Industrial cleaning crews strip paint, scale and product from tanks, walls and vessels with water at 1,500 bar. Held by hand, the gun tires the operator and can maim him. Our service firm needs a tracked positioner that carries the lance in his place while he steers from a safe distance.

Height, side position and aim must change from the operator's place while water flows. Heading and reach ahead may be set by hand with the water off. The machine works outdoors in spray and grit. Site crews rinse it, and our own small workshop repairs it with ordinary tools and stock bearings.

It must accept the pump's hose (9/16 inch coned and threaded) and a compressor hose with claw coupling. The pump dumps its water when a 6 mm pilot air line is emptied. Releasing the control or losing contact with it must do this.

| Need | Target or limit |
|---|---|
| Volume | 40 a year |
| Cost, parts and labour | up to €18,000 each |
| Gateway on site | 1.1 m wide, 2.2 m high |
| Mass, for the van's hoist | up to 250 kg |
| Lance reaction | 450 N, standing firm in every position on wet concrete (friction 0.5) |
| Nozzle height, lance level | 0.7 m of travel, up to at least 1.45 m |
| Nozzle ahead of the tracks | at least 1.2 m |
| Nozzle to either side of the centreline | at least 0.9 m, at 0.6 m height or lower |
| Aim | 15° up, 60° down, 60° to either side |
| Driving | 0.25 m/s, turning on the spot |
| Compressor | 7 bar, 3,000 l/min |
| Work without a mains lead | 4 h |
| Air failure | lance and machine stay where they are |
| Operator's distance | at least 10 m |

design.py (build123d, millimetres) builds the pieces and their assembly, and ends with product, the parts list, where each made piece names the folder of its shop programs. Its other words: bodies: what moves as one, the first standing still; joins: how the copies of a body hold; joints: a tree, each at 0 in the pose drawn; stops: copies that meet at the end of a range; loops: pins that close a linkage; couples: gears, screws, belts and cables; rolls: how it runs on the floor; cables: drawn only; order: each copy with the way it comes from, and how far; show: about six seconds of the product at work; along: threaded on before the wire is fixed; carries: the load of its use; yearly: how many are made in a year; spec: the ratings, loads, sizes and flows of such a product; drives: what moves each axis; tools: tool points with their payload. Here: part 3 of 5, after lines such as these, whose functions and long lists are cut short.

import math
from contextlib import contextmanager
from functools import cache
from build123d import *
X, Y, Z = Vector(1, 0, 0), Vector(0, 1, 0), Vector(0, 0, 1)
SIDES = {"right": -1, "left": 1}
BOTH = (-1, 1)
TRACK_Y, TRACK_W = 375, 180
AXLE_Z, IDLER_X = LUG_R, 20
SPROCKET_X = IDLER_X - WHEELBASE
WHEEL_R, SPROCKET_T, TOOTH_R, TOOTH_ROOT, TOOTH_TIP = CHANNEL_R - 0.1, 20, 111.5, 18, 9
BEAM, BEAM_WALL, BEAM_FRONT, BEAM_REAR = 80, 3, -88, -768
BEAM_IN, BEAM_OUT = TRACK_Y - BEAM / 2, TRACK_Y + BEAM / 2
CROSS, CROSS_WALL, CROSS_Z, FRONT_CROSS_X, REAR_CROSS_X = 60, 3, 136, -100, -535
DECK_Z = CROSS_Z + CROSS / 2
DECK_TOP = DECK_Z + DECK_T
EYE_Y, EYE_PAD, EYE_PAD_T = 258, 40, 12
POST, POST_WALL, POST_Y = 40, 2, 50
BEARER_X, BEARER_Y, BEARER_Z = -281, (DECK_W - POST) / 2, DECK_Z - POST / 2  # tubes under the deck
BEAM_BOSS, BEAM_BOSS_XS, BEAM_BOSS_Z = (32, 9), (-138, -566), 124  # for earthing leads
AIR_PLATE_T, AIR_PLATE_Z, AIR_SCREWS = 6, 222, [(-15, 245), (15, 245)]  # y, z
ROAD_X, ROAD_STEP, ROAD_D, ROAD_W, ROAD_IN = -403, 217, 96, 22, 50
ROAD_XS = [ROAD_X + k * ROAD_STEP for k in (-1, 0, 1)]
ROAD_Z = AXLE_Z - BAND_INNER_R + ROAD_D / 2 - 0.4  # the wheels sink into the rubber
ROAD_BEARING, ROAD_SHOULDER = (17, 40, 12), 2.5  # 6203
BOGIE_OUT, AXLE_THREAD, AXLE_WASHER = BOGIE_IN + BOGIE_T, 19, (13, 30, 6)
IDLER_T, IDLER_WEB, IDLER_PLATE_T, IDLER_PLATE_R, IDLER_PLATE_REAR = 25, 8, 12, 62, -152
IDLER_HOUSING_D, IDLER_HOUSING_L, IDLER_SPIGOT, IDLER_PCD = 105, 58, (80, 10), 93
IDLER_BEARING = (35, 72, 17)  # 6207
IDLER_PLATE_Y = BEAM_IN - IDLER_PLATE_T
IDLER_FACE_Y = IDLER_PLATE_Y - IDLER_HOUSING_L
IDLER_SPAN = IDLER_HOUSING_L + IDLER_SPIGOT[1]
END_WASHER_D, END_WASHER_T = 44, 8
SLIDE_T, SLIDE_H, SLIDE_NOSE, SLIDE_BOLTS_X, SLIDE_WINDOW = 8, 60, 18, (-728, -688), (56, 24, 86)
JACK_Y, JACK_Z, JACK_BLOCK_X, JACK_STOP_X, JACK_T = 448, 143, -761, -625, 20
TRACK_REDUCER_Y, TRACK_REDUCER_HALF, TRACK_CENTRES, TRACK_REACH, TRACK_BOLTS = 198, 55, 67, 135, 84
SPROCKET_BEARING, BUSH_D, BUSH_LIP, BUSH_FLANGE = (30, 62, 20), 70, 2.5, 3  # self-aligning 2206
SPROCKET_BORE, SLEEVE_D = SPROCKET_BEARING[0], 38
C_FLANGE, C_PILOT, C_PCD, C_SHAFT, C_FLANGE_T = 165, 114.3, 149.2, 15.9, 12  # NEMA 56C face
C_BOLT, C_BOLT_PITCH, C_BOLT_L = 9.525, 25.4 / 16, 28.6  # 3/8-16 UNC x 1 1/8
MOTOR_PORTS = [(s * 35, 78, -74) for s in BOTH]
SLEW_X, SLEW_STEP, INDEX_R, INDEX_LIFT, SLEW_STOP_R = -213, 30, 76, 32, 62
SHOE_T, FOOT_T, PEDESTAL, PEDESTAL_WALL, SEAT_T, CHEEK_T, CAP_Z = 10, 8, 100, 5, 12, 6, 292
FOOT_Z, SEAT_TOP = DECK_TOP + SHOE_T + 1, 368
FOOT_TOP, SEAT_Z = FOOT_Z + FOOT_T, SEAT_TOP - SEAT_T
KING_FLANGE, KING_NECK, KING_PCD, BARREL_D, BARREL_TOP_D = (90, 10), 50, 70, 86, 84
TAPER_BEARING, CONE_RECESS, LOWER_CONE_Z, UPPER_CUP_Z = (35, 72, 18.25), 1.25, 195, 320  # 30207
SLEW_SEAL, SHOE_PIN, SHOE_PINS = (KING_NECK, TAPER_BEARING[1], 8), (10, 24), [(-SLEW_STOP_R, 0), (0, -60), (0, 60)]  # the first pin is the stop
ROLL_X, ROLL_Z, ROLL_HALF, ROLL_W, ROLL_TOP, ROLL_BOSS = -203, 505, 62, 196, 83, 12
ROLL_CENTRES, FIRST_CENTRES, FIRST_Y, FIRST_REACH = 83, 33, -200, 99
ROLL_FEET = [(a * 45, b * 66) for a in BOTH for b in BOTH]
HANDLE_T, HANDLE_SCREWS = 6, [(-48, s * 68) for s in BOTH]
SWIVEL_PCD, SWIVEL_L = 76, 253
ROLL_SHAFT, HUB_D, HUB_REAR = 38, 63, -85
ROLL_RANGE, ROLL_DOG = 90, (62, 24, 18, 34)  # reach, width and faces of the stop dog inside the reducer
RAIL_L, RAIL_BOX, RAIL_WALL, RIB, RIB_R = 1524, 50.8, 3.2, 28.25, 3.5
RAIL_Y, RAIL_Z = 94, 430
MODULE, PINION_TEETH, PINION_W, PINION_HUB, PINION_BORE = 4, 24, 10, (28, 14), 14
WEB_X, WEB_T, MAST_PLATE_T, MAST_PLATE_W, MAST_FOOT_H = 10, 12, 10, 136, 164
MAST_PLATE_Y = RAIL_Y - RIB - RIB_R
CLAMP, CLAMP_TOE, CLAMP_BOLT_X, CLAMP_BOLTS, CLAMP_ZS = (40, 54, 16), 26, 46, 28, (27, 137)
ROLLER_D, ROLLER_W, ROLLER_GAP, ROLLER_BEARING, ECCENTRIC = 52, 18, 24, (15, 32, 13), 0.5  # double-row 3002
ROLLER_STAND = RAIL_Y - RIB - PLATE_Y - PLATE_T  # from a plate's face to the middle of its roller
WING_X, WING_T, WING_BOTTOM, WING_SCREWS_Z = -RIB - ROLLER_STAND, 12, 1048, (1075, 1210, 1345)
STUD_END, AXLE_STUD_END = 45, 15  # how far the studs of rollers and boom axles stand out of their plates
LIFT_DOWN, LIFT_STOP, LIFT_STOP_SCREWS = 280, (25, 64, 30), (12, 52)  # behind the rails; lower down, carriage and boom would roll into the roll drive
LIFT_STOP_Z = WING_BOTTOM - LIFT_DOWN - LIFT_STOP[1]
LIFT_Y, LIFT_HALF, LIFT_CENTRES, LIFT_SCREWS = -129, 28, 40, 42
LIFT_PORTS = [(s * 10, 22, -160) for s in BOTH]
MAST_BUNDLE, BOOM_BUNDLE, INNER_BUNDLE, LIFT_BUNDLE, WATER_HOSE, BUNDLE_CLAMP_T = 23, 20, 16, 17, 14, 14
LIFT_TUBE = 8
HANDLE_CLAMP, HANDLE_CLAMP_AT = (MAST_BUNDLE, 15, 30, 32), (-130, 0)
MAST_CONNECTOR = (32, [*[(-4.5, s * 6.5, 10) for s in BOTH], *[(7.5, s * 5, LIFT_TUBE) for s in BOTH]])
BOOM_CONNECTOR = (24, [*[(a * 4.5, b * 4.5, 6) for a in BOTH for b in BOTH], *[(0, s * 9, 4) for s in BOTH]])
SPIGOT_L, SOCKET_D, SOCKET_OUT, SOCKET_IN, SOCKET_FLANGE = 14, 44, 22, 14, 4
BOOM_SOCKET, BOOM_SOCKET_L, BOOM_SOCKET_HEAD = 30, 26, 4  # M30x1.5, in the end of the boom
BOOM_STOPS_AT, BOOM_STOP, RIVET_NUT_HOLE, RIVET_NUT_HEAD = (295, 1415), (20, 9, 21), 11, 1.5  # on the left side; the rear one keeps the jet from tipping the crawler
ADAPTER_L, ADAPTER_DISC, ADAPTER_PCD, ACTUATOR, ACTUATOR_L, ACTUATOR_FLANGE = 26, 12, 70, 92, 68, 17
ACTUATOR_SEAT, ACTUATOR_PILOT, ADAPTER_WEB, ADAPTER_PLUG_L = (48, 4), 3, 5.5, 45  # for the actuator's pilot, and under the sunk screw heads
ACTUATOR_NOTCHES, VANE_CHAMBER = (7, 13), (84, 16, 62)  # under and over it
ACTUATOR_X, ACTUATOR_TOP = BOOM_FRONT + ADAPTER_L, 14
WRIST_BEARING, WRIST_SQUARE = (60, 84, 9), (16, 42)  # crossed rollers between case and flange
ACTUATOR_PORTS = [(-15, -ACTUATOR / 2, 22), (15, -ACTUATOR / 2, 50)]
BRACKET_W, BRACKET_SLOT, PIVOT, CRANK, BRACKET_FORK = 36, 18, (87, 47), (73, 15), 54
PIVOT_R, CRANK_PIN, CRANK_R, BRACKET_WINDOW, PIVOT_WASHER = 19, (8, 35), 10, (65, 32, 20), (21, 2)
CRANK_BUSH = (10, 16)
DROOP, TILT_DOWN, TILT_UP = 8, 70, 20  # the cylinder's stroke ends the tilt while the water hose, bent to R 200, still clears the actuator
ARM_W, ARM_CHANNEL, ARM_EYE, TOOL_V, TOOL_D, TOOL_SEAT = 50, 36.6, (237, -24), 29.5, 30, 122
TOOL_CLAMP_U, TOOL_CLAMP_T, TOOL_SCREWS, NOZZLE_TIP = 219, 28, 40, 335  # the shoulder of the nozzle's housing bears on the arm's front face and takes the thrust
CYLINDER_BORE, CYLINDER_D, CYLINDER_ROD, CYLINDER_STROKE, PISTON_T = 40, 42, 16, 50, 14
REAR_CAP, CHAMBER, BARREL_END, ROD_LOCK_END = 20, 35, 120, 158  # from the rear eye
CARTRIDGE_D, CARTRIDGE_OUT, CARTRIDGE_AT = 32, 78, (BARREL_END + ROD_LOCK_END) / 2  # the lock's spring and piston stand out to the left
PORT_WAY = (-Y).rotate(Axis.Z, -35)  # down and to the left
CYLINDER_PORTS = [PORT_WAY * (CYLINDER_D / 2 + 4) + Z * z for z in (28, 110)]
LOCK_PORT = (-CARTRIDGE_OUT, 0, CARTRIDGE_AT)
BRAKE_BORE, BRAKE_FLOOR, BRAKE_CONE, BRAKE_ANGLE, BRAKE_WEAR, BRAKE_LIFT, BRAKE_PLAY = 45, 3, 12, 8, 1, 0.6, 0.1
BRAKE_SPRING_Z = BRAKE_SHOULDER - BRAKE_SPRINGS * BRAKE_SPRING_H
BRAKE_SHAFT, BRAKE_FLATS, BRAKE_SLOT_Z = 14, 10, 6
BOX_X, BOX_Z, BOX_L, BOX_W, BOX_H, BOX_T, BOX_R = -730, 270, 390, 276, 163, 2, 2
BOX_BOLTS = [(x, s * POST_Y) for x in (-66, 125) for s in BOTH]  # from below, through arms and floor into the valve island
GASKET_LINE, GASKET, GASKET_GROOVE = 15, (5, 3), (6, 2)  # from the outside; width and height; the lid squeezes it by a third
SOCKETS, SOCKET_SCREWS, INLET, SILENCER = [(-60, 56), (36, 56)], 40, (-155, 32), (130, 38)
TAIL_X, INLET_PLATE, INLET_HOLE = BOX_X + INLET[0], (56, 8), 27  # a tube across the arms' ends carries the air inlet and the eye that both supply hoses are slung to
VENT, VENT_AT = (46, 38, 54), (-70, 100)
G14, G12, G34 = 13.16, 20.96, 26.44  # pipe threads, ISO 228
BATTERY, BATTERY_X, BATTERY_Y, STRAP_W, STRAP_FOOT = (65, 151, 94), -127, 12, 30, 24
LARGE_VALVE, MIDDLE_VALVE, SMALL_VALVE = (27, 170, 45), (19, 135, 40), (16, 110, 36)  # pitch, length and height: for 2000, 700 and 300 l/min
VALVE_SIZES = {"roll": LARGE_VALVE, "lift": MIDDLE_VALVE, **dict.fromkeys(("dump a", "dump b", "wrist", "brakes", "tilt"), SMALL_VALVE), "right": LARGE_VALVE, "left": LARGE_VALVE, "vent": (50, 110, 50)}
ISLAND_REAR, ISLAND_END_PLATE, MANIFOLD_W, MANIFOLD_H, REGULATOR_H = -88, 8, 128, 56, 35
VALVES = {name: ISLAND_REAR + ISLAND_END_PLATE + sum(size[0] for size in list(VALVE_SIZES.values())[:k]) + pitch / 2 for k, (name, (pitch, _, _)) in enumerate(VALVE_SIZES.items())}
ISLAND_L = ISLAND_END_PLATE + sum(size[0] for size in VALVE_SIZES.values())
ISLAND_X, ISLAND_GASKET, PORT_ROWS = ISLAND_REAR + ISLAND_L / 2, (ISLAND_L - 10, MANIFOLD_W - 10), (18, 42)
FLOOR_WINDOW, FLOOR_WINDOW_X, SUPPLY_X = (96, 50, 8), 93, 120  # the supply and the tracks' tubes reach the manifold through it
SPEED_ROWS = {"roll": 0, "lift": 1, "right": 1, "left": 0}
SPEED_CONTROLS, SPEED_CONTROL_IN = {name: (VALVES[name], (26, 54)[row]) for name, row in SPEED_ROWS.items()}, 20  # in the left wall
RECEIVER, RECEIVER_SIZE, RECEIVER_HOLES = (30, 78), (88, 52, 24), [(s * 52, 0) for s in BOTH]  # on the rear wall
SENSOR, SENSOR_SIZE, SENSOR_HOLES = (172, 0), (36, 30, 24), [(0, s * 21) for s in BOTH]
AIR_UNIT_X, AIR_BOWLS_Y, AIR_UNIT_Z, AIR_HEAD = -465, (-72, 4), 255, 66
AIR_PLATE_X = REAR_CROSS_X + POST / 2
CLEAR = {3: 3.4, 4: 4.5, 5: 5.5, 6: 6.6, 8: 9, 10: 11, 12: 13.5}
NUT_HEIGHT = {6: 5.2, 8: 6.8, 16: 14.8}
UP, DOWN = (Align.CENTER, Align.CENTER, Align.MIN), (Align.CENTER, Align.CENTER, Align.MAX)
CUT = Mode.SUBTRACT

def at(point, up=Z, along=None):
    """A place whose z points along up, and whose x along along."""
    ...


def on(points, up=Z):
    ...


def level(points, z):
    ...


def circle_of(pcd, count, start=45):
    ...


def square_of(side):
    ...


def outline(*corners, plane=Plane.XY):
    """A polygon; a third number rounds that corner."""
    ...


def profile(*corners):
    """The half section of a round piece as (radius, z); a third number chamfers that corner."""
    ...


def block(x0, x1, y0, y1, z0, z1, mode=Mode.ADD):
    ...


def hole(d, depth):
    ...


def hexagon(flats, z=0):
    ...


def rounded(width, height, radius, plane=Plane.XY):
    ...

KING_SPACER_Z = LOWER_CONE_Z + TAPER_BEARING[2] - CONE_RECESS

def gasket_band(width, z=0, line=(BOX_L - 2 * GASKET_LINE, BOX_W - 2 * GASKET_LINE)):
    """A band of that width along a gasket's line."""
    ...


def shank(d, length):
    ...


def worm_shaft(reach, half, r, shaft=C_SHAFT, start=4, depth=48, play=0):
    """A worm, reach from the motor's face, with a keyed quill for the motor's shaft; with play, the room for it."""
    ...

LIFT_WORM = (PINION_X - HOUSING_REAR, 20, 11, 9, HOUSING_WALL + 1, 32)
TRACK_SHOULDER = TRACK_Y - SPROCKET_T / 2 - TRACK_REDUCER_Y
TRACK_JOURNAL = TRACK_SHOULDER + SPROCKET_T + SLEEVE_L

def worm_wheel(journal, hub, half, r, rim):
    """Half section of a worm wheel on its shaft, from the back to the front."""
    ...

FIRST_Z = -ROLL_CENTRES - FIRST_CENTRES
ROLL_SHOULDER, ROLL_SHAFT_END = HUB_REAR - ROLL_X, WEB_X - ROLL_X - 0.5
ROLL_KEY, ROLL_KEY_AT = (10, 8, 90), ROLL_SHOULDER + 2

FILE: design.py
@cache
def make_lift_worm():
    return worm_shaft(*LIFT_WORM)


LIFT_SHOULDER = -RAIL_Y - PINION_W / 2 - LIFT_Y
LIFT_SHAFT_END = LIFT_SHOULDER + PINION_W + PINION_HUB[1] - 0.5


@cache
def make_lift_output():
    r = PINION_BORE / 2
    with BuildPart() as shaft:
        revolve(profile((0, 1 - LIFT_HALF), (9, 1 - LIFT_HALF), *worm_wheel(9, 15, 18, LIFT_CENTRES - LIFT_WORM[2] - 0.5, 8), (9, LIFT_SHOULDER), (r, LIFT_SHOULDER), (r, LIFT_SHAFT_END, 0.6), (0, LIFT_SHAFT_END)), Axis.Z)
        block(r - 3, r, -2.5, 2.5, LIFT_SHOULDER + 1, LIFT_SHOULDER + 21, CUT)
        with Locations((0, 0, LIFT_SHAFT_END)):
            hole(5, 14)
    return shaft.part


@cache
def make_lift_motor():
    """Vane motor, brake and planetary stage in one tube; z = 0 is the mounting face."""
    with BuildPart() as motor:
        extrude(rounded(54, 54, 6), -8)
        revolve(profile((0, 3), (10.95, 3, 0.5), (10.95, 0), (20, 0), (20, -70), (19, -70), (19, -72), (20, -72), (20, -146), (22, -146), (22, -174, 3), (12, -174), (12, -182, 2), (0, -182)), Axis.Z)
        block(-18, 18, 0, LIFT_PORTS[0][1], -170, -150)
        with Locations((0, -1, -84)):
            hole(30, 56)  # vane chamber
        with Locations((0, 0, 3)):
            hole(9.1, 153)
        with on(LIFT_PORTS, Y):
            hole(10, 7)
        with on(square_of(LIFT_SCREWS)):
            hole(CLEAR[5], 8)
    return motor.part


@cache
def make_lift_motor_rotor():
    with BuildPart() as rotor:
        revolve(profile((0, 31), (4.5, 31, 0.5), (4.5, -84.05), (13.5, -84.05), (13.5, -139.95), (4.5, -139.95), (4.5, -149), (0, -149)), Axis.Z)
        block(0, 6.4, -1.35, 1.35, 15, 29)  # key
    return rotor.part


# ---------------------------------------------------------------- bought: wrist and water

@cache
def make_wrist_actuator():
    """z = 0 is its back; the ports point along -y."""
    half = ACTUATOR / 2
    with BuildPart() as case:
        with BuildSketch() as section:
            with Locations((0, ACTUATOR_TOP / 2)):
                Rectangle(ACTUATOR, ACTUATOR + ACTUATOR_TOP)
            for y, notch in zip((-half, half + ACTUATOR_TOP), ACTUATOR_NOTCHES):
                with Locations(*[(s * half, y) for s in BOTH]):
                    Rectangle(2 * notch, 2 * notch, mode=CUT)
            chamfer(section.vertices().filter_by(lambda v: abs(v.X) > half - 1 or not 1 - half < v.Y < half + ACTUATOR_TOP - 1), 2)
        extrude(amount=ACTUATOR_L)
        Cylinder(ACTUATOR_SEAT[0] / 2 - 0.03, ACTUATOR_PILOT, align=DOWN)
        with BuildSketch(Plane.XY.offset(30)):  # seam of the two halves
            with Locations((0, ACTUATOR_TOP / 2)):
                Rectangle(ACTUATOR + 2, ACTUATOR + ACTUATOR_TOP + 2)
                Rectangle(ACTUATOR - 1, ACTUATOR + ACTUATOR_TOP - 1, mode=CUT)
        extrude(amount=0.8, mode=CUT)
        chamber, back, front = VANE_CHAMBER
        with Locations((0, 0, front)):
            hole(chamber, front - back)
        block(-6, 6, -chamber / 2 - 1, -12.1, back, front)
        with Locations((0, 0, ACTUATOR_L)):
            hole(24.1, ACTUATOR_L + ACTUATOR_PILOT)
        bore, outer, width = WRIST_BEARING
        revolve(profile((bore / 2 + 0.03, ACTUATOR_L), (outer / 2, ACTUATOR_L), (outer / 2, ACTUATOR_L + width, 0.8), (bore / 2 + 0.03, ACTUATOR_L + width)), Axis.Z)
        with on(level(square_of(68), ACTUATOR_L)):
            hole(6, 4)
        with on(circle_of(ADAPTER_PCD, 4, 0), -Z):
            hole(6, 15)
        with on(ACTUATOR_PORTS, -Y):
            hole(10, 7)
    return case.part


@cache
def make_wrist_flange():
    (bore, outer, width), (side, length) = WRIST_BEARING, WRIST_SQUARE
    seat, top, (chamber, back, front) = ACTUATOR_L + width + 0.1, ACTUATOR_L + ACTUATOR_FLANGE, VANE_CHAMBER
    tail, r = BRAKE_SLOT_Z + BRAKE_LIFT - ADAPTER_L, BRAKE_SHAFT / 2
    with BuildPart() as flange:
        revolve(profile((0, tail), (r, tail, 0.5), (r, -ACTUATOR_PILOT), (12, -ACTUATOR_PILOT), (12, ACTUATOR_L + 0.1), (bore / 2, ACTUATOR_L + 0.1), (bore / 2, seat), (outer / 2 - 1, seat), (outer / 2 - 1, top, 1.5), (0, top)), Axis.Z)
        block(-4, 4, 0, chamber / 2 - 0.4, back + 0.05, front - 0.05)  # vane
        for s in BOTH:  # flats for the brake's cone
            block(-r, r, s * BRAKE_FLATS / 2, s * r, tail, BRAKE_SPRING_Z + 1 - ADAPTER_L, CUT)
        block(-side / 2, side / 2, -side / 2, side / 2, top, top + length)
        with on(level(circle_of(68, 8, 22.5), top)):
            hole(4, 6)
    return flange.part


@cache
def make_flow_control():
    with BuildPart() as valve:
        revolve(shank(10, 6), Axis.Z)
        extrude(hexagon(14), 6)
        revolve(profile((0, 6), (9, 6), (9, 32, 1), (8.5, 32), (8.5, 52, 1), (5.5, 52), (5.5, 68, 1), (0, 68)), Axis.Z)
        with on([(0, 0, 19)], X):
            Cylinder(6.5, 28, align=UP)
        with on([(28, 0, 19)], X):
            hole(6.1, 16)
    return valve.part


def tilt_length(angle):
    """From the cylinder's rear eye to its rod eye, with the lance so many degrees above level."""
    eye = Vector(*ARM_EYE).rotate(Axis.Z, angle) + Vector(*PIVOT)
    return (eye - Vector(*CRANK)).length


CYLINDER_SHUT = round((tilt_length(-TILT_DOWN) + tilt_length(TILT_UP) - CYLINDER_STROKE) / 2, 1)

@cache
def make_tilt_cylinder():
    """z runs from the rear eye toward the rod; the spring in the cartridge clamps the rod unless its own port has air."""
    r = CYLINDER_D / 2
    with BuildPart() as barrel:
        revolve(profile((0, REAR_CAP), (r, REAR_CAP, 1.5), (r, BARREL_END - 0.5), (r - 0.5, BARREL_END), (r, BARREL_END + 0.5), (r, ROD_LOCK_END, 1.5), (0, ROD_LOCK_END)), Axis.Z)
        with on([(0, 0, 0)], X):
            Cylinder(11, 16)
        block(-8, 8, -11, 11, 0, REAR_CAP)
        with on([LOCK_PORT], -X):
            Cylinder(CARTRIDGE_D / 2, CARTRIDGE_OUT, align=DOWN)
            hole(5, 5.5)
        with on(CYLINDER_PORTS, PORT_WAY):
            Cylinder(5, 5, align=DOWN)
            hole(5, 5.5)
        with Locations((0, 0, ROD_LOCK_END)):
            hole(CYLINDER_ROD + 0.1, ROD_LOCK_END - CHAMBER)
        with Locations((0, 0, CHAMBER + PISTON_T + CYLINDER_STROKE)):
            hole(CYLINDER_BORE, PISTON_T + CYLINDER_STROKE)
        with on([(8, 0, 0)], X):
            hole(10.05, 16)
    return barrel.part


@cache
def make_tilt_rod():
    """z = 0 is the middle of the rod eye."""
    r = CYLINDER_ROD / 2
    with BuildPart() as rod:
        revolve(profile((0, CHAMBER - CYLINDER_SHUT), (r, CHAMBER - CYLINDER_SHUT), (r, -36), (6.5, -36), (6.5, -6), (0, -6)), Axis.Z)
        with Locations((0, 0, CHAMBER - CYLINDER_SHUT)):
            Cylinder(CYLINDER_BORE / 2 - 0.05, PISTON_T, align=UP)
        with on([(0, 0, 0)], X):
            Cylinder(CRANK_R, BRACKET_SLOT - 0.4)
            Cylinder(CRANK_BUSH[0] / 2, BRACKET_SLOT, mode=CUT)
    return rod.part


@cache
def make_nozzle_inlet():
    """The nozzle's pieces lie along z as along the arm."""
    r = TOOL_D / 2
    with BuildPart() as inlet:
        revolve(profile((7.15, TOOL_SEAT), (12, TOOL_SEAT, 1), (12, 170), (r + 1.5, 172), (r + 1.5, 180), (r, 180), (r, 233), (13, 233), (13, 244), (4.05, 244), (4.05, 226), (2.5, 226), (2.5, TOOL_SEAT + 19),
                        (7.15, TOOL_SEAT + 15)), Axis.Z)
        for s in BOTH:
            block(s * 10.5, s * 13, -13, 13, TOOL_SEAT, TOOL_SEAT + 22, CUT)
    return inlet.part


@cache
def make_nozzle_housing():
    with BuildPart() as housing:
        revolve(profile((13, 233), (21.5, 233, 1), (21.5, 249), (20.5, 250), (21.5, 251), (21.5, 262), (15, 268), (15, 272, 1), (8.05, 272), (10.05, 247), (13, 247)), Axis.Z)
        for s in BOTH:  # spanner flats
            block(-22, 22, s * 19, s * 22, 251, 268, CUT)
        with on([(0, 0, 245.5)], X):
            Cylinder(1.2, 44, mode=CUT)  # weep holes
    return housing.part


@cache
def make_nozzle_shaft():
    """Hollow and tapered; it floats on bleed water."""
    with BuildPart() as shaft:
        revolve(profile((2.5, 227), (4, 227), (4, 244.1), (10, 244.1), (10, 247), (8, 272), (8, 279), (13, 279), (21, 287), (21, 297), (7, 297), (7, 312), (2.5, 312)), Axis.Z)
        with on([(0, 0, 258)], X):
            Cylinder(0.5, 22, mode=CUT)  # bleed holes
    return shaft.part


@cache
def make_nozzle_head():
    with BuildPart() as head:
        revolve(profile((7, 297), (23, 297, 1), (23, NOZZLE_TIP, 3), (0, NOZZLE_TIP), (0, 320), (15, 320), (15, 314), (7, 314)), Axis.Z)
        with on(level(circle_of(26, 2, 0), NOZZLE_TIP)):
            hole(8, 4)
            hole(1, 18)  # two jets: 49 l/min and 450 N at 1500 bar
    return head.part


@cache
def make_hose_end():
    """9/16 inch coned and threaded, swaged to the hose."""
    with BuildPart() as end:
        revolve(profile((0, -14), (7.15, -14, 1), (7.15, 0), (5.5, 0), (5.5, 28), (8.5, 28, 1), (8.5, 90, 0.5), (0, 90)), Axis.Z)
        extrude(hexagon(17), 16)
        with Locations((0, 0, 90)):
            hole(14, 50)
            hole(5, 104)
    return end.part


@cache
def make_swivel_body():
    """z points backward from the reducer; the pump's hose screws in from the left."""
    with BuildPart() as body:
        revolve(profile((0, 0), (46, 0), (46, 10, 1), (27, 10), (27, 140, 3), (0, 140)), Axis.Z)
        with on([(0, 0, 50)], X):
            Cylinder(14, 42, align=UP)
        with Locations((0, 0, 140)):
            hole(20.1, 70)
            hole(5, 93)
        with Locations((0, 0, 110.05)):
            hole(34, 20.1)
        with on([(42, 0, 50)], X):
            hole(14.3, 15)
            hole(5, 44)
        with on(level(circle_of(SWIVEL_PCD, 4), 10)):
            hole(CLEAR[6], 10)
    return body.part


@cache
def make_swivel_spindle():
    with BuildPart() as spindle:
        revolve(profile((2.5, 70.1), (10, 70.1), (10, 90), (16.9, 90), (16.9, 110), (10, 110), (10, 141), (16, 141), (16, 172, 1), (13, 172), (13, SWIVEL_L, 1), (7.15, SWIVEL_L), (7.15, SWIVEL_L - 15),
                        (2.5, SWIVEL_L - 19)), Axis.Z)
        for s in BOTH:
            block(s * 13.5, s * 17, -17, 17, 150, 172, CUT)
    return spindle.part


# ---------------------------------------------------------------- bought: air and electrics

ELBOWS = {5: (4, 8, 8, 20), 10: (6, 12, 9, 24), G14: (9, 18, 18, 30), G12: (12, 24, 18, 36)}  # thread: its length, body, height and reach of the tube
FITTINGS = {5: (4, 11, 16), G14: (9, 19, 21), G12: (14, 27, 30)}  # thread: its length, hexagon and height


@cache
def make_push_in_elbow(thread, tube, needle=0):
    """With a needle, it throttles the air that leaves by it."""
    length, body, height, reach = ELBOWS[thread]
    bore, top = min(round(0.64 * thread, 1), tube - 2), height + body / 2 + 1
    with BuildPart() as elbow:
        revolve(shank(thread, length), Axis.Z)
        extrude(hexagon(body + 1), 3)
        Cylinder(body / 2, top, align=UP)
        if needle:
            revolve(profile((0, top), (1.5, top), (1.5, top + needle - 4), (3, top + needle - 4), (3, top + needle, 0.5), (0, top + needle)), Axis.Z)
        with on([(0, 0, height)], X):
            Cylinder(body / 2 + 0.5, reach, align=UP)
        with on([(reach, 0, height)], X):
            hole(tube + 0.1, reach - body / 2 - 1)
            hole(bore + 0.2, reach + bore / 2 + 0.3)
        with Locations((0, 0, height)):
            hole(bore, height + length)
    return elbow.part


@cache
def make_push_in_fitting(thread, tube):
    length, flats, height = FITTINGS[thread]
    r = flats / 2 - 0.5
    with BuildPart() as fitting:
        revolve(shank(thread, length), Axis.Z)
        extrude(hexagon(flats), 9)
        revolve(profile((0, 9), (r, 9), (r, height - 4, 1), (r - 2, height - 4), (r - 2, height - 2), (r - 0.5, height - 2), (r - 0.5, height), (0, height)), Axis.Z)
        with Locations((0, 0, height)):
            hole(tube + 0.1, height - 4)
            hole(tube - 2, height + length)
    return fitting.part


AIR_PORTS = [(AIR_UNIT_X, y + s * AIR_HEAD / 2, AIR_UNIT_Z) for y, s in zip(AIR_BOWLS_Y, BOTH)]


@cache
def make_air_unit():
    """Filter-regulator and lubricator on their wall bracket."""
    back, half = AIR_PLATE_X + AIR_PLATE_T, AIR_HEAD / 2
    with BuildPart() as unit:
        for y, depth, knob, height in zip(AIR_BOWLS_Y, (136, 102), (18, 36), (14, 22)):
            extrude(rounded(AIR_HEAD, AIR_HEAD, 6, Plane((AIR_UNIT_X, y, AIR_UNIT_Z))), 22, both=True)
            with Locations((AIR_UNIT_X, y, AIR_UNIT_Z - 22)):
                Cylinder(half - 1, depth, align=DOWN)
            fillet(unit.edges().filter_by(GeomType.CIRCLE).filter_by(lambda e: abs(e.center().Z - AIR_UNIT_Z + 22 + depth) < 0.1), 12)
            with Locations((AIR_UNIT_X, y, AIR_UNIT_Z - 24)):
                hole(AIR_HEAD - 10, depth - 14)
            with Locations((AIR_UNIT_X, y, AIR_UNIT_Z + 22)):
                Cylinder(knob / 2, height, align=UP)
        block(back, AIR_UNIT_X + 20, AIR_BOWLS_Y[0] + half, AIR_BOWLS_Y[1] - half, AIR_UNIT_Z - 18, AIR_UNIT_Z + 9)
        block(back, AIR_UNIT_X - half, AIR_BOWLS_Y[0] + half, AIR_SCREWS[1][0] + 9, AIR_UNIT_Z - 20, AIR_UNIT_Z + 9)
        with on([(back, y, z) for y, z in AIR_SCREWS], -X):
            hole(6, 13)
        for port, way in zip(AIR_PORTS, (-Y, Y)):
            with on([port], way):
                hole(G12, 14)
                hole(15, AIR_HEAD + 6)
    return unit.part


def tube_ports(ports, z, way, length):
    """Push-in ports in the face at z, and their bores through so much of the insert."""
    for x, y, tube in ports:
        with on([(x, y, z)], way):
            hole(tube + 0.1, 12)
            hole(tube - 2, length)


def wall_socket(thread, ports):
    """Its flange lies inside the wall, whose outer face is z = 0."""
    with BuildPart() as socket:
        extrude(rounded(52, 52, 6, Plane.XY.offset(-BOX_T)), -SOCKET_FLANGE)
        revolve(profile((0, -SOCKET_IN), (16, -SOCKET_IN, 1), (16, -BOX_T), (SOCKET_D / 2, -BOX_T), (SOCKET_D / 2, 9), (SOCKET_D / 2 - 1, 10), (SOCKET_D / 2, 11), (SOCKET_D / 2, SOCKET_OUT, 1), (0, SOCKET_OUT)), Axis.Z)
        with Locations((0, 0, SOCKET_OUT)):
            hole(thread, SPIGOT_L)
        tube_ports(ports, -SOCKET_IN, -Z, SOCKET_IN + SOCKET_OUT)
        with on(level(square_of(SOCKET_SCREWS), -BOX_T)):
            hole(4, SOCKET_FLANGE)
    return socket.part


@cache
def make_mast_socket():
    return wall_socket(*MAST_CONNECTOR)


@cache
def make_tube_socket():
    return wall_socket(*BOOM_CONNECTOR)


@cache
def make_boom_socket():
    thread, ports = BOOM_CONNECTOR
    with BuildPart() as socket:
        revolve(shank(BOOM_SOCKET, BOOM_SOCKET_L), Axis.Z)
        extrude(hexagon(36), BOOM_SOCKET_HEAD)
        with Locations((0, 0, BOOM_SOCKET_HEAD)):
            hole(thread, SPIGOT_L)
        tube_ports(ports, -BOOM_SOCKET_L, -Z, BOOM_SOCKET_L)
    return socket.part


def tube_plug(thread, ports, *shell):
    """Its keyed insert stands still while the coupling ring is screwed in; both are drawn as one."""
    with BuildPart() as plug:
        revolve(outline((0, -SPIGOT_L), (thread / 2, -SPIGOT_L, 1), (thread / 2, 0), (21, 0, 1), *shell, (14, 10), (0, 10), plane=Plane.XZ), Axis.Z)
        tube_ports(ports, 10, Z, SPIGOT_L + 10)
    return plug.part


@cache
def make_long_plug():
    r = MAST_BUNDLE / 2 + 0.2
    return tube_plug(*MAST_CONNECTOR, (21, 30, 1), (19, 32), (19, PLUG_LONG, 4), (r, PLUG_LONG), (r, PLUG_LONG - 20), (14, PLUG_LONG - 30))


@cache
def make_short_plug():
    end, r = PLUG_SHORT, BOOM_BUNDLE / 2 + 0.2
    return tube_plug(*BOOM_CONNECTOR, (21, 14), (24, 16, 2), (24, end - 16, 24), (15, end), (13, end), (13, end + 6), (14, end + 6), (13, end + 12), (r, end + 12), (r, end - 16), (14, end - 24))


PLUG_SHORT, PLUG_LONG, BOOT_L = 58, 104, 58


@cache
def make_plug_boot():
    with BuildPart() as boot:
        revolve(profile((13, 0), (16, 0), (16, BOOT_L, 1), (BOOM_BUNDLE / 2 + 0.1, BOOT_L), (BOOM_BUNDLE / 2 + 0.1, 12), (13, 12), (14, 6), (13, 6)), Axis.Z)
    return boot.part


INLET_IN, INLET_OUT, INLET_CLAW = 22, 79, 62


@cache
def make_air_inlet():
    """Claw coupling on an elbow and a G3/4 bulkhead, tapped G1/2 inside the box; the claws look along -x."""
    claw = at((-INLET_CLAW, 0, INLET_OUT), -X, Y)
    with BuildPart() as inlet:
        revolve(profile((0, -INLET_IN), (G34 / 2, -INLET_IN, 1), (G34 / 2, 0), (24, 0), (24, 6, 1), (14, 6), (14, INLET_OUT), (0, INLET_OUT)), Axis.Z)
        extrude(hexagon(34, 6), 12)
        with Locations((0, 0, INLET_OUT)):
            Box(36, 36, 36)
        with Locations(claw):
            Cylinder(14, INLET_CLAW, align=DOWN)
            Cylinder(21, 24, align=DOWN)
            with GridLocations(49, 0, 2, 1):
                Box(13, 22, 32)
            with GridLocations(48, 0, 2, 1):
                Box(6, 22, 8, align=UP, mode=CUT)
            hole(18, INLET_CLAW + 9)
        with on([(0, 0, -INLET_IN)], -Z):
            hole(G12, 14)
            hole(17, INLET_IN + INLET_OUT)
    return inlet.part


@cache
def make_silencer():
    with BuildPart() as silencer:
        revolve(profile((0, -12), (8, -12, 1), (8, 6), (9, 6), (9, 92, 2), (0, 92)), Axis.Z)
        extrude(hexagon(22), 8)
        with on([(0, 0, -12)], -Z):
            hole(10.1, 98)
    return silencer.part


@cache
def make_speed_control():
    """A needle that throttles one valve's exhaust, behind a silencer; its knob has a lock ring."""
    with BuildPart() as control:
        revolve(profile((0, -SPEED_CONTROL_IN), (10, -SPEED_CONTROL_IN, 1), (10, -12), (11, -12), (11, 7), (12.5, 7), (12.5, 36, 1), (8, 36), (8, 40), (3, 40), (3, 44), (10, 44), (10, 56, 1.5), (0, 56)), Axis.Z)
        extrude(hexagon(27), 7)
        with on([(0, 0, -SPEED_CONTROL_IN)], -Z):
            hole(12.1, 16)
            hole(10, SPEED_CONTROL_IN + 33)
    return control.part


@cache
def make_pilot_switch():
    with BuildPart() as switch:
        revolve(shank(10, 7), Axis.Z)
        extrude(hexagon(19), 8)
        revolve(profile((0, 8), (9, 8), (9, 28, 1.5), (0, 28)), Axis.Z)
    return switch.part


@cache
def make_box_vent():
    """An umbrella on a stem in a snap-in seat; it lifts when air leaks into the box."""
    seat = make_grommet(*VENT, BOX_T)
    with BuildPart() as vent:
        add(seat)
        with PolarLocations(0, 2, angular_range=180):
            Box(VENT[1] + 2, 3, 4, align=DOWN)
        revolve(profile((0, -4), (3, -4), (3, 5), (VENT[1] / 2 + 3, 2), (VENT[1] / 2 + 5, 2), (VENT[1] / 2 + 5, 3), (3, 6.5), (0, 6.5)), Axis.Z)
    return vent.part


@cache
def make_charge_socket():
    with BuildPart() as socket:
        revolve(profile((0, -20), (6, -20), (6, -12), (8, -12), (8, 0), (11, 0), (11, 3), (8, 3), (8, 6), (10, 6), (10, 18, 1.5), (0, 18)), Axis.Z)
    return socket.part


@cache
def make_motion_sensor():
    with BuildPart() as sensor:
        extrude(rounded(*SENSOR_SIZE[:2], 3), SENSOR_SIZE[2])
        extrude(rounded(16, 54, 4), 4)
        with on(level(SENSOR_HOLES, 4)):
            hole(CLEAR[5], 4)
    return sensor.part


@cache
def make_aerial():
    with BuildPart() as aerial:
        revolve(profile((0, -12), (8, -12, 1), (8, 0), (24, 0), (24, 14, 6), (0, 14)), Axis.Z)
    return aerial.part


@cache
def make_stop_button():
    with BuildPart() as button:
        revolve(profile((0, -42), (10.5, -42), (10.5, -12), (11, -12), (11, 0), (15, 0), (15, 10), (11, 12), (11, 20), (20, 20), (20, 32, 5), (0, 32)), Axis.Z)
    return button.part


@cache
def make_main_switch():
    with BuildPart() as switch:
        revolve(profile((0, -42), (10.5, -42), (10.5, -12), (11, -12), (11, 0), (15, 0), (15, 11, 1), (0, 11)), Axis.Z)
        block(-13, 13, -3, 3, 11, 25)
    return switch.part


@cache
def make_grommet(hole_d, bore, flange, wall):
    """A flange outside, and a tapered bead that snaps through."""
    r, rim, bead = hole_d / 2, flange / 2, hole_d / 2 + (hole_d - bore) / 5
    with BuildPart() as grommet:
        revolve(profile((bore / 2, -wall - 3), (r, -wall - 3), (bead, -wall - 1), (bead, -wall), (r, -wall), (r, 0), (rim, 0), (rim, 2, 0.8), (bore / 2, 2)), Axis.Z)
    return grommet.part


@cache
def make_fuse_holder():
    with BuildPart() as holder:
        revolve(profile((0, -42), (7, -42), (7, -12), (8, -12), (8, 0), (11, 0), (11, 3), (9, 3), (9, 16, 1.5), (0, 16)), Axis.Z)
    return holder.part


@cache
def make_battery():
    with BuildPart() as battery:
        extrude(rounded(*BATTERY[:2], 3), BATTERY[2])
        for s in BOTH:
            block(s * 22, s * 27, 60, 68, BATTERY[2], BATTERY[2] + 5)  # blade terminals
    return battery.part


# The island's ports count from the middle of the box's floor
TUBES, COLLET = {"roll": 10, "lift": LIFT_TUBE, "dump b": 6, "wrist": 6, "brakes": 4, "tilt": 6, "right": 12, "left": 12, "vent": 10}, 2
SIDE_PORTS = {**{name: [(VALVES[name], -MANIFOLD_W / 2, z) for z in PORT_ROWS] for name in ("roll", "lift", "wrist", "brakes", "tilt")},
              "dump b": [(VALVES["dump b"], -MANIFOLD_W / 2, PORT_ROWS[1])], "vent": [(SILENCER[0], -MANIFOLD_W / 2, SILENCER[1] - BOX_T)]}
FLOOR_PORTS = {side: [(VALVES[side], s * y, 0) for y in (12, -12)] for side, s in SIDES.items()}
EXHAUST_PORTS = {name: (VALVES[name], MANIFOLD_W / 2, PORT_ROWS[row]) for name, row in SPEED_ROWS.items()}
SUPPLY_PORT, PILOT_PORT = (SUPPLY_X, 0, 0), (VALVES["dump b"], MANIFOLD_W / 2, PORT_ROWS[0])
COIL_SOCKET, DUMP_SOCKET = (VALVES["vent"] + 8, MANIFOLD_W / 2, MANIFOLD_H + 24), (VALVES["dump b"], 44, MANIFOLD_H + SMALL_VALVE[2])


@cache
def make_valve_island():
    """Ten valves across one manifold, each with a coil at either end; those of roll and lift stand on regulator plates."""
    with BuildPart() as island:
        with Locations((ISLAND_X, 0, 0)):
            Box(ISLAND_L, MANIFOLD_W, MANIFOLD_H, align=UP)
        extrude(gasket_band(GASKET_GROOVE[0], line=ISLAND_GASKET).moved(Pos(ISLAND_X, 0, 0)), GASKET_GROOVE[1], mode=CUT)
        for name, (pitch, length, height) in VALVE_SIZES.items():
            plate = REGULATOR_H * (name in ("roll", "lift"))
            if plate:
                with Locations((VALVES[name], 0, MANIFOLD_H)):
                    Box(pitch - 1, length - 20, plate, align=UP)
                with on([(VALVES[name], length / 2 - 10, MANIFOLD_H + plate / 2)], Y):
                    Cylinder(7, 14, align=UP)  # its setting screw
            with Locations((VALVES[name], 0, MANIFOLD_H + plate)):
                Box(pitch - 1, length, height, align=UP)
                with Locations(*[(0, s * length / 4, height) for s in BOTH]):  # seams between body and coils
                    Box(pitch - 1, 1, 2, mode=CUT)
        with on([COIL_SOCKET], Y):
            Box(30, 16, 12, align=DOWN)
        ports = [(port, way, TUBES[name]) for table, way in ((SIDE_PORTS, -Y), (FLOOR_PORTS, -Z)) for name, pair in table.items() for port in pair]
        for port, way, tube in ports + [(port, Y, 12) for port in EXHAUST_PORTS.values()]:
            with on([Vector(port) + way * COLLET], way):
                Cylinder(tube / 2 + 3.5, COLLET, align=DOWN)
                hole(tube + 0.1, 16)
        for points, way, d, depth in (([SUPPLY_PORT], -Z, G12, 16), ([PILOT_PORT], Y, 10, 9), (BOX_BOLTS, -Z, 8, 18)):
            with on(points, way):
                hole(d, depth)
    return island.part


@cache
def make_dump_port():
    """Its pilot air holds the pump's dump valve shut."""
    with BuildPart() as port:
        revolve(profile((3.05, -12), (8, -12, 1), (8, 6), (6.5, 6), (6.5, 18, 1), (3.05, 18)), Axis.Z)
        extrude(hexagon(19), 6)
        Cylinder(3.05, 40, mode=CUT)
    return port.part


@cache
def make_receiver():
    with BuildPart() as receiver:
        extrude(rounded(*RECEIVER_SIZE[:2], 5), RECEIVER_SIZE[2])
        extrude(rounded(118, 30, 5), 4)
        with on(level(RECEIVER_HOLES, 4)):
            hole(CLEAR[5], 4)
    return receiver.part


# ---------------------------------------------------------------- how it goes together

PLACES, BODIES, JOINS, JOINTS, COUPLES, STANDARD, STEPS = {}, {"chassis": []}, [], [], [], {}, [[]]
FASTENERS = {"Cap screw": "ISO4762", "Hex bolt": "ISO4017", "Countersunk screw": "ISO10642", "Button screw": "ISO7380", "Stud": "ROD",
             "Nut": "ISO4032", "Lock nut": "ISO7040", "Dome nut": "DIN1587", "Washer": "ISO7089"}


def numbers(vector):
    return [round(v, 4) + 0 for v in vector]


def point(place, *local):
    return (place * Pos(*local)).position


def axis_of(place):
    return place.z_axis.direction


def copy_of(name, body, place):
    PLACES.setdefault(name, []).append(place)
    BODIES.setdefault(body, []).append(f"{name}-{len(PLACES[name])}")
    return BODIES[body][-1]


def step(copies, way=None, travel=0, **how):
    STEPS[-1].append({"put": copies, **({"from": numbers(way), "travel": travel} if way is not None else {}), **how})
    return copies


def put(name, body, place, way=None, travel=0, **how):
    return step([copy_of(name, body, place)], way, travel, **how)[0]


def put_all(name, body, places, way, travel):
    return step([copy_of(name, body, place) for place in places], way, travel)


def put_unit(parts, way=None, travel=0, **how):
    return step([copy_of(*part) for part in parts], way, travel, **how)


def fasten(kind, d, length, body, points, way, aside=None, **how):
    """Screws, nuts or washers of one size that come on from way; aside gives each its way past what stands behind it."""
    # Screws in tapped holes are set with thread locker, which no join names
    size = f"M{d}x{length}" if length else f"M{d}"
    STANDARD[f"{kind} {size}"] = f"{FASTENERS[kind]} {size}"
    copies = [copy_of(f"{kind} {size}", body, at(p, way)) for p in points]
    travel = (length or 2 * d) + 1
    if aside:
        return [step([copy], path=[numbers(way * travel), numbers(aside(Vector(p)))])[0] for copy, p in zip(copies, points)]
    return step(copies, **how) if how else step(copies, way, travel)


def over_or_under(middle):
    return lambda p: Z * (120 if p.Z > middle else -120)


@contextmanager
def group(name, way=None, travel=0, **how):
    """What is built aside and then goes on as one."""
    STEPS.append([])
    yield
    steps = STEPS.pop()
    STEPS[-1].append({"group": name, "steps": steps})
    step(["@" + name], way, travel, **how)


def join(how, first, *others):
    JOINS.extend([first, other, how] for other in others)


def joint(name, kind, base, where, axis, moves=None, **more):
    JOINTS.append({"name": name, "type": kind, "on": base, "moves": moves or name, "at": numbers(where), "axis": numbers(axis), **more})


def bearing(size, inner_body, outer_body, place, way, travel):
    return put_unit([(f"Bearing {size} inner ring", inner_body, place), (f"Bearing {size} outer ring", outer_body, place)], way, travel)


def upright(x, y, z, thickness=0, side=-1):
    """The place of a plate that stands along x, with one face at y and the other toward that side."""
    return at((x, y + thickness * (side > 0), z), -Y, X)


def close_shaft(body, place):
    """End washer and self-locking screw on a shaft's end."""
    put("End washer", body, place, axis_of(place), 20)
    put("End screw", body, place * Pos(0, 0, END_WASHER_T), axis_of(place), 26)


def air_motor(body, rotor, entry, turn=0):
    """An air motor on a reducer's flange."""
    place, out = entry * Rot(0, 0, turn), -axis_of(entry)
    put_unit([("Air motor", body, place), ("Air motor rotor", rotor, entry)], out, 50)
    for head in (point(entry, x, y, C_FLANGE_T) for x, y in circle_of(C_PCD, 4)):
        put("Motor bolt", body, at(head, -out), path=[numbers(-out * (C_BOLT_L + 1)), numbers(over_or_under(entry.position.Z)(head))])
    return [place * at(port, Y, -Z) for port in MOTOR_PORTS]


# Frame: one weldment, MAG
rear_tube = put("Rear cross tube", "chassis", Pos(REAR_CROSS_X, 0, CROSS_Z))
beams, idler_plates = {}, {}
for s in BOTH:
    beams[s] = put("Track beam", "chassis", Pos(0, s * TRACK_Y, AXLE_Z), s * Y, 50)
    idler_plates[s] = put("Idler plate", "chassis", upright(IDLER_X, s * IDLER_PLATE_Y, AXLE_Z, IDLER_PLATE_T, s), -s * Y, 30)
    rib = put("Idler rib", "chassis", Pos(IDLER_X - 74, s * (BEAM_IN - 14), AXLE_Z + IDLER_PLATE_R), Z, 30)
    rails = [put("Bogie rail", "chassis", at((ROAD_X, s * TRACK_Y + a * BOGIE_OUT, ROAD_Z), -a * Y, a * X), -Z, 60) for a in BOTH]
    jack_stop = put("Jack stop", "chassis", at((JACK_STOP_X + JACK_T * (s < 0), s * BEAM_OUT, JACK_Z), s * X, s * Y), s * Y, 30)
    bosses = put_all("Beam boss", "chassis", [at((x, s * BEAM_OUT, BEAM_BOSS_Z), s * Y) for x in BEAM_BOSS_XS], s * Y, 20)
    join("weld", beams[s], rear_tube, idler_plates[s], jack_stop, *rails, *bosses)
    join("weld", idler_plates[s], rib)
front_tube = put("Front cross tube", "chassis", Pos(FRONT_CROSS_X, 0, CROSS_Z), -Z, 120)
bearers = put_all("Side bearer", "chassis", [Pos((FRONT_CROSS_X + REAR_CROSS_X) / 2, s * BEARER_Y, BEARER_Z) for s in BOTH], Z, 50)
middle_bearer = put("Middle bearer", "chassis", at((BEARER_X, 0, BEARER_Z), Z, Y), Z, 50)
deck = put("Deck", "chassis", Pos(0, 0, DECK_Z), Z, 50)
join("weld", front_tube, deck, *idler_plates.values(), *bearers)
join("weld", rear_tube, deck, *bearers)
join("weld", middle_bearer, deck, *bearers)
join("weld", deck, *bearers)
for tube, x in ((front_tube, FRONT_CROSS_X), (rear_tube, REAR_CROSS_X)):
    join("weld", tube, *put_all("Eye pad", "chassis", [Pos(x, s * EYE_Y, DECK_Z) for s in BOTH], Z, 30))
posts = put_all("Box post", "chassis", [Pos(REAR_CROSS_X, s * POST_Y, DECK_TOP) for s in BOTH], Z, 30)
box_arms = put_all("Box arm", "chassis", [Pos(0, s * POST_Y, BOX_Z - POST / 2) for s in BOTH], Z, 30)
join("weld", deck, *posts)
for s, post, box_arm in zip(BOTH, posts, box_arms):
    join("weld", box_arm, post, *put_all("Arm sleeve", "chassis", [Pos(BOX_X + x, y, BOX_Z - POST) for x, y in BOX_BOLTS if y * s > 0], Z, POST + 5))
join("weld", put("Air unit plate", "chassis", at((AIR_PLATE_X, 0, 0), X), X, 30), *box_arms)
tail_tube = put("Tail tube", "chassis", Pos(TAIL_X, 0, BOX_Z - POST / 2), -X, 30)
inlet_plate, anchor = upright(TAIL_X, -BOX_W / 2, BOX_Z + INLET[1]), at((TAIL_X - POST / 2, 0, BOX_Z - POST / 2), -X)
join("weld", tail_tube, *box_arms, put("Inlet plate", "chassis", inlet_plate, -Y, 20), put("Eye pad", "chassis", anchor, -X, 20))
put_all("Eye bolt", "chassis", [Pos(x, s * EYE_Y, DECK_Z + EYE_PAD_T) for x in (FRONT_CROSS_X, REAR_CROSS_X) for s in BOTH], Z, 20)
put("Eye bolt", "chassis", anchor * Pos(0, 0, EYE_PAD_T), -X, 20)
for boss in PLACES["Beam boss"]:
    fasten("Hex bolt", 6, 8, "chassis", [point(boss, 0, 0, BEAM_BOSS[1])], axis_of(boss))

# Running gear
TRACK_ELBOWS = {}
for side, s in SIDES.items():
    out = s * Y
    idler, hub = f"{side} idler", at((IDLER_X, s * IDLER_FACE_Y, AXLE_Z), out, X)
    with group(f"{side} idler housing", -out, 40):
        housing = put("Idler housing", "chassis", hub)
        seats = [bearing(6207, idler, "chassis", hub, -out, 25)]
        put("Idler spacer", idler, hub * Pos(0, 0, IDLER_BEARING[2]), out, IDLER_SPAN)
        seats.append(bearing(6207, idler, "chassis", hub * Pos(0, 0, IDLER_SPAN - IDLER_BEARING[2]), out, 25))
        join("press", housing, *[outer for inner, outer in seats])
    fasten("Cap screw", 6, 25, "chassis", [point(hub, x, y, IDLER_HOUSING_L + IDLER_PLATE_T) for x, y in circle_of(IDLER_PCD, 4)], out)
    with group(idler, out, 130):
        shaft = put("Idler shaft", idler, hub)
        disc = at((IDLER_X, s * (TRACK_Y - IDLER_T / 2), AXLE_Z), out, X)
        idler_wheel = put("Idler wheel", idler, disc, out, 30)
        close_shaft(idler, disc * Pos(0, 0, IDLER_WEB))
    join("press", shaft, idler_wheel, *[inner for inner, outer in seats])
    close_shaft(idler, at(hub.position, -out))
    joint(idler, "hinge", "chassis", disc.position, Y)

    drive, rotor = f"{side} sprocket", f"{side} motor"
    case, output = upright(SPROCKET_X, s * TRACK_REDUCER_Y, AXLE_Z), at((SPROCKET_X, s * TRACK_REDUCER_Y, AXLE_Z), out, X)
    entry = case * at((TRACK_REACH, TRACK_CENTRES, 0), -X, Y)
    with group(f"{side} drive", -Z, 300):
        _, worm, worm_wheel_shaft = put_unit([("Track reducer", "chassis", case), ("Track reducer worm", rotor, entry), ("Track reducer output", drive, output)])
        upper, lower = sorted(air_motor("chassis", rotor, entry, 180 * (s > 0)), key=lambda place: -place.position.Z)
        TRACK_ELBOWS[s] = [at(port.position, -out, (-Z).rotate(Axis.Y, -s * angle)) for port, angle in ((upper, 45), (lower, 60))]
        put_all("Motor elbow", "chassis", TRACK_ELBOWS[s], -out, 12)
        put_all("Reducer spacer", "chassis", [output * Pos(x, y, TRACK_REDUCER_HALF) for x, y in square_of(TRACK_BOLTS)], out, 20)
        put("Inner slide plate", "chassis", upright(SPROCKET_X, s * (BEAM_IN - SLIDE_T), AXLE_Z, SLIDE_T, s), out, 110)
        fasten("Cap screw", 10, 100, "chassis", [(SPROCKET_X + x, s * BEAM_IN, AXLE_Z + z) for x, z in square_of(TRACK_BOLTS)], out)
    put_all("Beam sleeve", "chassis", [at((x, s * TRACK_Y, AXLE_Z), out, X) for x in SLIDE_BOLTS_X], out, BEAM + 2 * SLIDE_T)
    put("Sprocket key", drive, output * Pos(SPROCKET_BORE / 2 - 4, 0, TRACK_SHOULDER), X, 10)
    sprocket = put("Sprocket", drive, output * Pos(0, 0, TRACK_SHOULDER), out, 70)
    put("Sprocket sleeve", drive, output * Pos(0, 0, TRACK_SHOULDER + SPROCKET_T), out, 50)
    with group(f"{side} outer slide", out, 30):
        slide = put("Outer slide plate", "chassis", upright(SPROCKET_X, s * BEAM_OUT, AXLE_Z, SLIDE_T, s))
        join("weld", slide, put("Jack block", "chassis", at((JACK_BLOCK_X, s * (BEAM_OUT + SLIDE_T), JACK_Z), X, out), out, 20))
        bush = put("Sprocket bush", "chassis", at((SPROCKET_X, s * BEAM_OUT, AXLE_Z), out), -out, 15)
        join("press", bush, slide, bearing(2206, drive, "chassis", output * Pos(0, 0, TRACK_JOURNAL), out, 25)[1])
    close_shaft(drive, output * Pos(0, 0, TRACK_JOURNAL + SPROCKET_BEARING[2]))
    for way, y in ((out, BEAM_OUT + SLIDE_T), (-out, BEAM_IN - SLIDE_T)):
        fasten("Washer", 10, 0, "chassis", [(x, s * y, AXLE_Z) for x in SLIDE_BOLTS_X], way)
        fasten("Hex bolt", 10, 25, "chassis", [Vector(x, s * y, AXLE_Z) + way * 2 for x in SLIDE_BOLTS_X], way)

    on_track = [(idler, idler_wheel)]
    for k, x in enumerate(ROAD_XS):
        middle = Vector(x, s * TRACK_Y, ROAD_Z)
        with group(f"{side} wheel pair {k + 1}", -Z, 100):
            put("Axle tube", "chassis", at(middle - Y * (ROAD_IN + ROAD_SHOULDER), Y))
            for a in BOTH:
                name, place = f"{side} road wheel {k + 1}{'a' if a == s else 'b'}", at(middle + a * Y * ROAD_IN, a * Y)
                with group(name, a * Y, 30):
                    wheel = put("Road wheel", name, place)
                    inner, outer = bearing(6203, "chassis", name, place * Pos(0, 0, ROAD_SHOULDER), a * Y, 25)
                    join("press", wheel, outer)
                    join("snap", wheel, put("Circlip 40", name, place * Pos(0, 0, ROAD_SHOULDER + ROAD_BEARING[2]), a * Y, 12))
                put("Wheel spacer", "chassis", place * Pos(0, 0, ROAD_SHOULDER + ROAD_BEARING[2]), a * Y, 20)
                joint(name, "hinge", "chassis", place.position, Y)
                on_track.append((name, wheel))
        put("Road axle", "chassis", at(middle, Y), out, 190)
        for a in BOTH:
            put("Axle washer", "chassis", at(middle + a * Y * BOGIE_OUT, a * Y), a * Y, 25)
            fasten("Dome nut", 12, 0, "chassis", [middle + a * Y * (BOGIE_OUT + AXLE_WASHER[2])], a * Y)

    # The endless track is levered over the wheels with the slide at the front of its slot, and runs round them; here it is "wound" and belongs to the chassis
    track = put("Rubber track", "chassis", upright(SPROCKET_X, s * TRACK_Y, AXLE_Z), in_place="wound")
    with group(f"{side} jack screw", path=[[JACK_BLOCK_X - JACK_STOP_X - 5, 0, 0], [0, s * 60, 0]]):
        fasten("Hex bolt", 16, 180, "chassis", [(JACK_STOP_X - 180, s * JACK_Y, JACK_Z)], -X)
        fasten("Nut", 16, 0, "chassis", [(JACK_BLOCK_X - NUT_HEIGHT[16], s * JACK_Y, JACK_Z)], X, path=[[160, 0, 0]])
    joint(drive, "hinge", "chassis", output.position, Y)
    joint(rotor, "hinge", "chassis", entry.position, X)
    COUPLES += [{"follows": rotor, "drive": drive, "ratio": 100, "between": [worm, worm_wheel_shaft], "unit": True},
                *[{"follows": name, "drive": drive, "between": [wheel, sprocket], "belt": track} for name, wheel in on_track]]

put("Air unit", "chassis", Pos(), Z, 150)
fasten("Cap screw", 6, 16, "chassis", [(AIR_PLATE_X, y, z) for y, z in AIR_SCREWS], -X)
AIR_ELBOWS = [at(AIR_PORTS[0], -Y, Z.rotate(Axis.Y, -30)), at(AIR_PORTS[1], Y, -Z)]
for place in AIR_ELBOWS:
    put("Supply elbow", "chassis", place, axis_of(place), 14)

# Slew
slew = Pos(SLEW_X, 0, 0)
shoe = put("Slew shoe", "chassis", slew * Pos(0, 0, DECK_TOP), Z, 30)
king_post = put("King post", "chassis", slew * Pos(0, 0, DECK_Z), -Z, 200)
fasten("Cap screw", 8, 25, "chassis", [point(slew, x, y, DECK_Z - KING_FLANGE[1]) for x, y in circle_of(KING_PCD, 6, 30)], -Z)
slew_stop = put("Shoe pin", "chassis", slew * Pos(*SHOE_PINS[0], DECK_Z), Z, 20)

join("press", shoe, slew_stop, *put_all("Shoe pin", "chassis", [slew * Pos(x, y, DECK_TOP + SHOE_T - SHOE_PIN[1]) for x, y in SHOE_PINS[1:]], Z, 26))
slew_seal = put("Slew seal", "turret", slew * Pos(0, 0, FOOT_Z + 1), Z, 160)
lower, upper = slew * at((0, 0, LOWER_CONE_Z + TAPER_BEARING[2]), -Z), slew * Pos(0, 0, UPPER_CUP_Z)
cones = [put("Taper bearing cone", "chassis", lower, Z, 160)]
put("King spacer", "chassis", slew * Pos(0, 0, KING_SPACER_Z), Z, 140)
with group("pedestal", Z, 180):
    foot = put("Pedestal foot", "turret", slew * Pos(0, 0, FOOT_Z))
    column = put("Pedestal tube", "turret", slew * Pos(0, 0, FOOT_TOP), Z, 30)
    cheek = put("Pedestal cheek", "turret", slew * at((PEDESTAL / 2, 0, FOOT_TOP), X), X, 30)
    seat = put("Pedestal seat", "turret", slew * Pos(0, 0, SEAT_Z), Z, 30)
    join("weld", column, foot, cheek, seat)
    barrel = put("Slew barrel", "turret", slew * Pos(0, 0, FOOT_Z), -Z, 190)
    join("press", barrel, foot, seat, slew_seal, put("Taper bearing cup", "turret", lower, -Z, 40), put("Taper bearing cup", "turret", upper, Z, 55))
    join("press", cheek, put("Pedestal cap", "turret", slew * at((PEDESTAL / 2 + CHEEK_T, 0, CAP_Z), X), X, 15))
cones.append(put("Taper bearing cone", "chassis", upper, Z, 55))
join("press", king_post, *cones)
close_shaft("chassis", upper * Pos(0, 0, TAPER_BEARING[2]))
index = slew * Pos(INDEX_R, 0, FOOT_TOP)
put_unit([(name, "index pin", index) for name in ("Index pin", "Index pin handle", "Index pin button", "Index pin ring")], Z, 35)
joint("mast slew", "hinge", "chassis", lower.position, Z, "turret", range=[-SLEW_STEP, SLEW_STEP], holds_by=["Index pin-1", shoe], after={"index pin": INDEX_LIFT})
joint("index pin", "slide", "turret", index.position, Z, range=[0, INDEX_LIFT], loose=True)  # its balls hold it until the button is pressed; slewed, it goes into the foot's next hole

# Roll drive
roll = Pos(ROLL_X, 0, ROLL_Z)
entry, output, second = roll * at((-FIRST_REACH, FIRST_Y, FIRST_Z), X, Y), roll * at((0, 0, 0), X, Z), roll * at((0, 0, -ROLL_CENTRES), -Y)
put_unit([("Roll reducer", "turret", roll), ("Roll reducer first worm", "roll motor", entry), ("Roll reducer second worm", "roll second worm", second), ("Roll reducer output", "mast", output)], Z, 100)
fasten("Hex bolt", 12, 30, "turret", [(ROLL_X + x, y, SEAT_Z) for x, y in ROLL_FEET], -Z)
ROLL_FITTINGS = air_motor("turret", "roll motor", entry)
put_all("Motor fitting", "turret", ROLL_FITTINGS, Z, 12)
swivel = roll * at((-ROLL_HALF - ROLL_BOSS, 0, 0), -X, Y)
put_unit([("Water swivel", "turret", swivel), ("Water swivel spindle", "water swivel", swivel)], -X, 30)
fasten("Cap screw", 6, 20, "turret", [point(swivel, x, y, 10) for x, y in circle_of(SWIVEL_PCD, 4)], -X)
put("Handle plate", "turret", roll * Pos(0, 0, ROLL_TOP), Z, 30)
fasten("Button screw", 8, 20, "turret", [point(roll, x, y, ROLL_TOP + HANDLE_T) for x, y in HANDLE_SCREWS], Z)
joint("mast roll", "hinge", "turret", roll.position, X, "mast", range=[-ROLL_RANGE, ROLL_RANGE])
joint("roll second worm", "hinge", "turret", second.position, Y)
joint("roll motor", "hinge", "turret", entry.position, X)
joint("water swivel", "hinge", "turret", swivel.position, X)
COUPLES += [{"follows": "roll second worm", "drive": "mast roll", "ratio": 60, "between": ["Roll reducer second worm-1", "Roll reducer output-1"], "unit": True},
            {"follows": "roll motor", "drive": "roll second worm", "ratio": 20, "between": ["Roll reducer first worm-1", "Roll reducer second worm-1"], "unit": True}]


def clamp_bundle(name, body, foot, sizes, length):
    place = upright(*foot)
    put(name, body, place, Z, 20)
    fasten("Cap screw", 5, length, body, [point(place, s * sizes[3] / 2, sizes[2], 0) for s in BOTH], Z)
    return point(place, 0, sizes[1], 0)


HANDLE_GRIP = clamp_bundle("Handle clamp", "turret", point(roll, *HANDLE_CLAMP_AT, ROLL_TOP + HANDLE_T), HANDLE_CLAMP, 35)

# Mast
put("Mast key", "mast", output * Pos(ROLL_SHAFT / 2 - 5, 0, ROLL_KEY_AT), Z, 15)
with group("mast bracket", X, 120):
    web = put("Mast web", "mast", at((WEB_X, 0, RAIL_Z), X))
    join("weld", web, put("Mast hub", "mast", output * Pos(0, 0, ROLL_SHOULDER), -X, 30))
    join("weld", web, *[put("Mast plate", "mast", upright(0, s * (MAST_PLATE_Y - MAST_PLATE_T), RAIL_Z, MAST_PLATE_T, s), s * Y, 30) for s in BOTH])
close_shaft("mast", at((WEB_X, 0, ROLL_Z), X))
for s in BOTH:
    with group(f"mast rail {1 + (s > 0)}", s * Y, 60):
        rail = put("Mast rail", "mast", Pos(0, s * RAIL_Y, RAIL_Z))
        join("crimp", rail, *put_all("Rivet nut", "mast", [at((-RAIL_BOX / 2, s * RAIL_Y, LIFT_STOP_Z + z), -X) for z in LIFT_STOP_SCREWS], -X, 22))
        stop = at((-RAIL_BOX / 2 - RIVET_NUT_HEAD, s * RAIL_Y, LIFT_STOP_Z), -X, -Y)
        put("Lift stop", "mast", stop, -X, 10)
        fasten("Countersunk screw", 8, 55, "mast", [point(stop, 0, y, LIFT_STOP[2]) for y in LIFT_STOP_SCREWS], -X)
    for a in BOTH:
        put_all("Rail clamp", "mast", [at((a * CLAMP_TOE, s * MAST_PLATE_Y, RAIL_Z + z), s * Y, a * X) for z in CLAMP_ZS], a * X, 45)
    heights = sorted((RAIL_Z + z + b * CLAMP_BOLTS / 2 for b in BOTH for z in CLAMP_ZS), key=lambda z: abs(z - ROLL_Z))
    fasten("Hex bolt", 8, 25, "mast", [(a * CLAMP_BOLT_X, s * (MAST_PLATE_Y - MAST_PLATE_T), z) for a in BOTH for z in heights], -s * Y, over_or_under(ROLL_Z))


def roller(name, middle, way, runs_on=None):
    """A V roller with its bearing and circlip; its closed side looks toward way. runs_on is the slide and the rail that turn it."""
    place = at(middle, way, None if abs(way.Z) > 0.9 else Z)
    with group(name, way, 25):
        wheel = put("V roller", name, place)
        inner, outer = bearing(3002, "carriage", name, place * Pos(0, 0, -ROLLER_BEARING[2] / 2), -way, 20)
        join("press", wheel, outer)
        join("snap", wheel, put("Circlip 32", name, place * Pos(0, 0, -ROLLER_BEARING[2] / 2 - 1.2), -way, 10))
    joint(name, "hinge", "carriage", middle, way)
    if runs_on:
        COUPLES.append({"follows": name, "drive": runs_on[0], "between": [wheel, runs_on[1]], "friction": True})
    return inner


def stud_roller(name, foot, way, runs_on=None, along=Z, stud=0):
    """A roller on an eccentric bush, under a nut: on a stud of that length, or else on a bolt through the wing."""
    foot = Vector(foot)
    place = at(foot - along * ECCENTRIC, way, along)
    with group(name + " on its bush", way, 10):
        bush = put("Eccentric bush", "carriage", place)
        join("press", bush, roller(name, point(place, 0, 0, ROLLER_STAND), way, runs_on))
    if stud:
        fasten("Stud", 10, stud, "carriage", [foot + way * STUD_END], way)
    else:
        fasten("Hex bolt", 10, 60, "carriage", [foot - way * WING_T], -way)
    face = foot + way * (ROLLER_STAND + ROLLER_BEARING[2] / 2)
    fasten("Washer", 10, 0, "carriage", [face], way, path=[numbers(way * 25)])
    fasten("Lock nut", 10, 0, "carriage", [face + way * 2], way, path=[numbers(way * 25)])
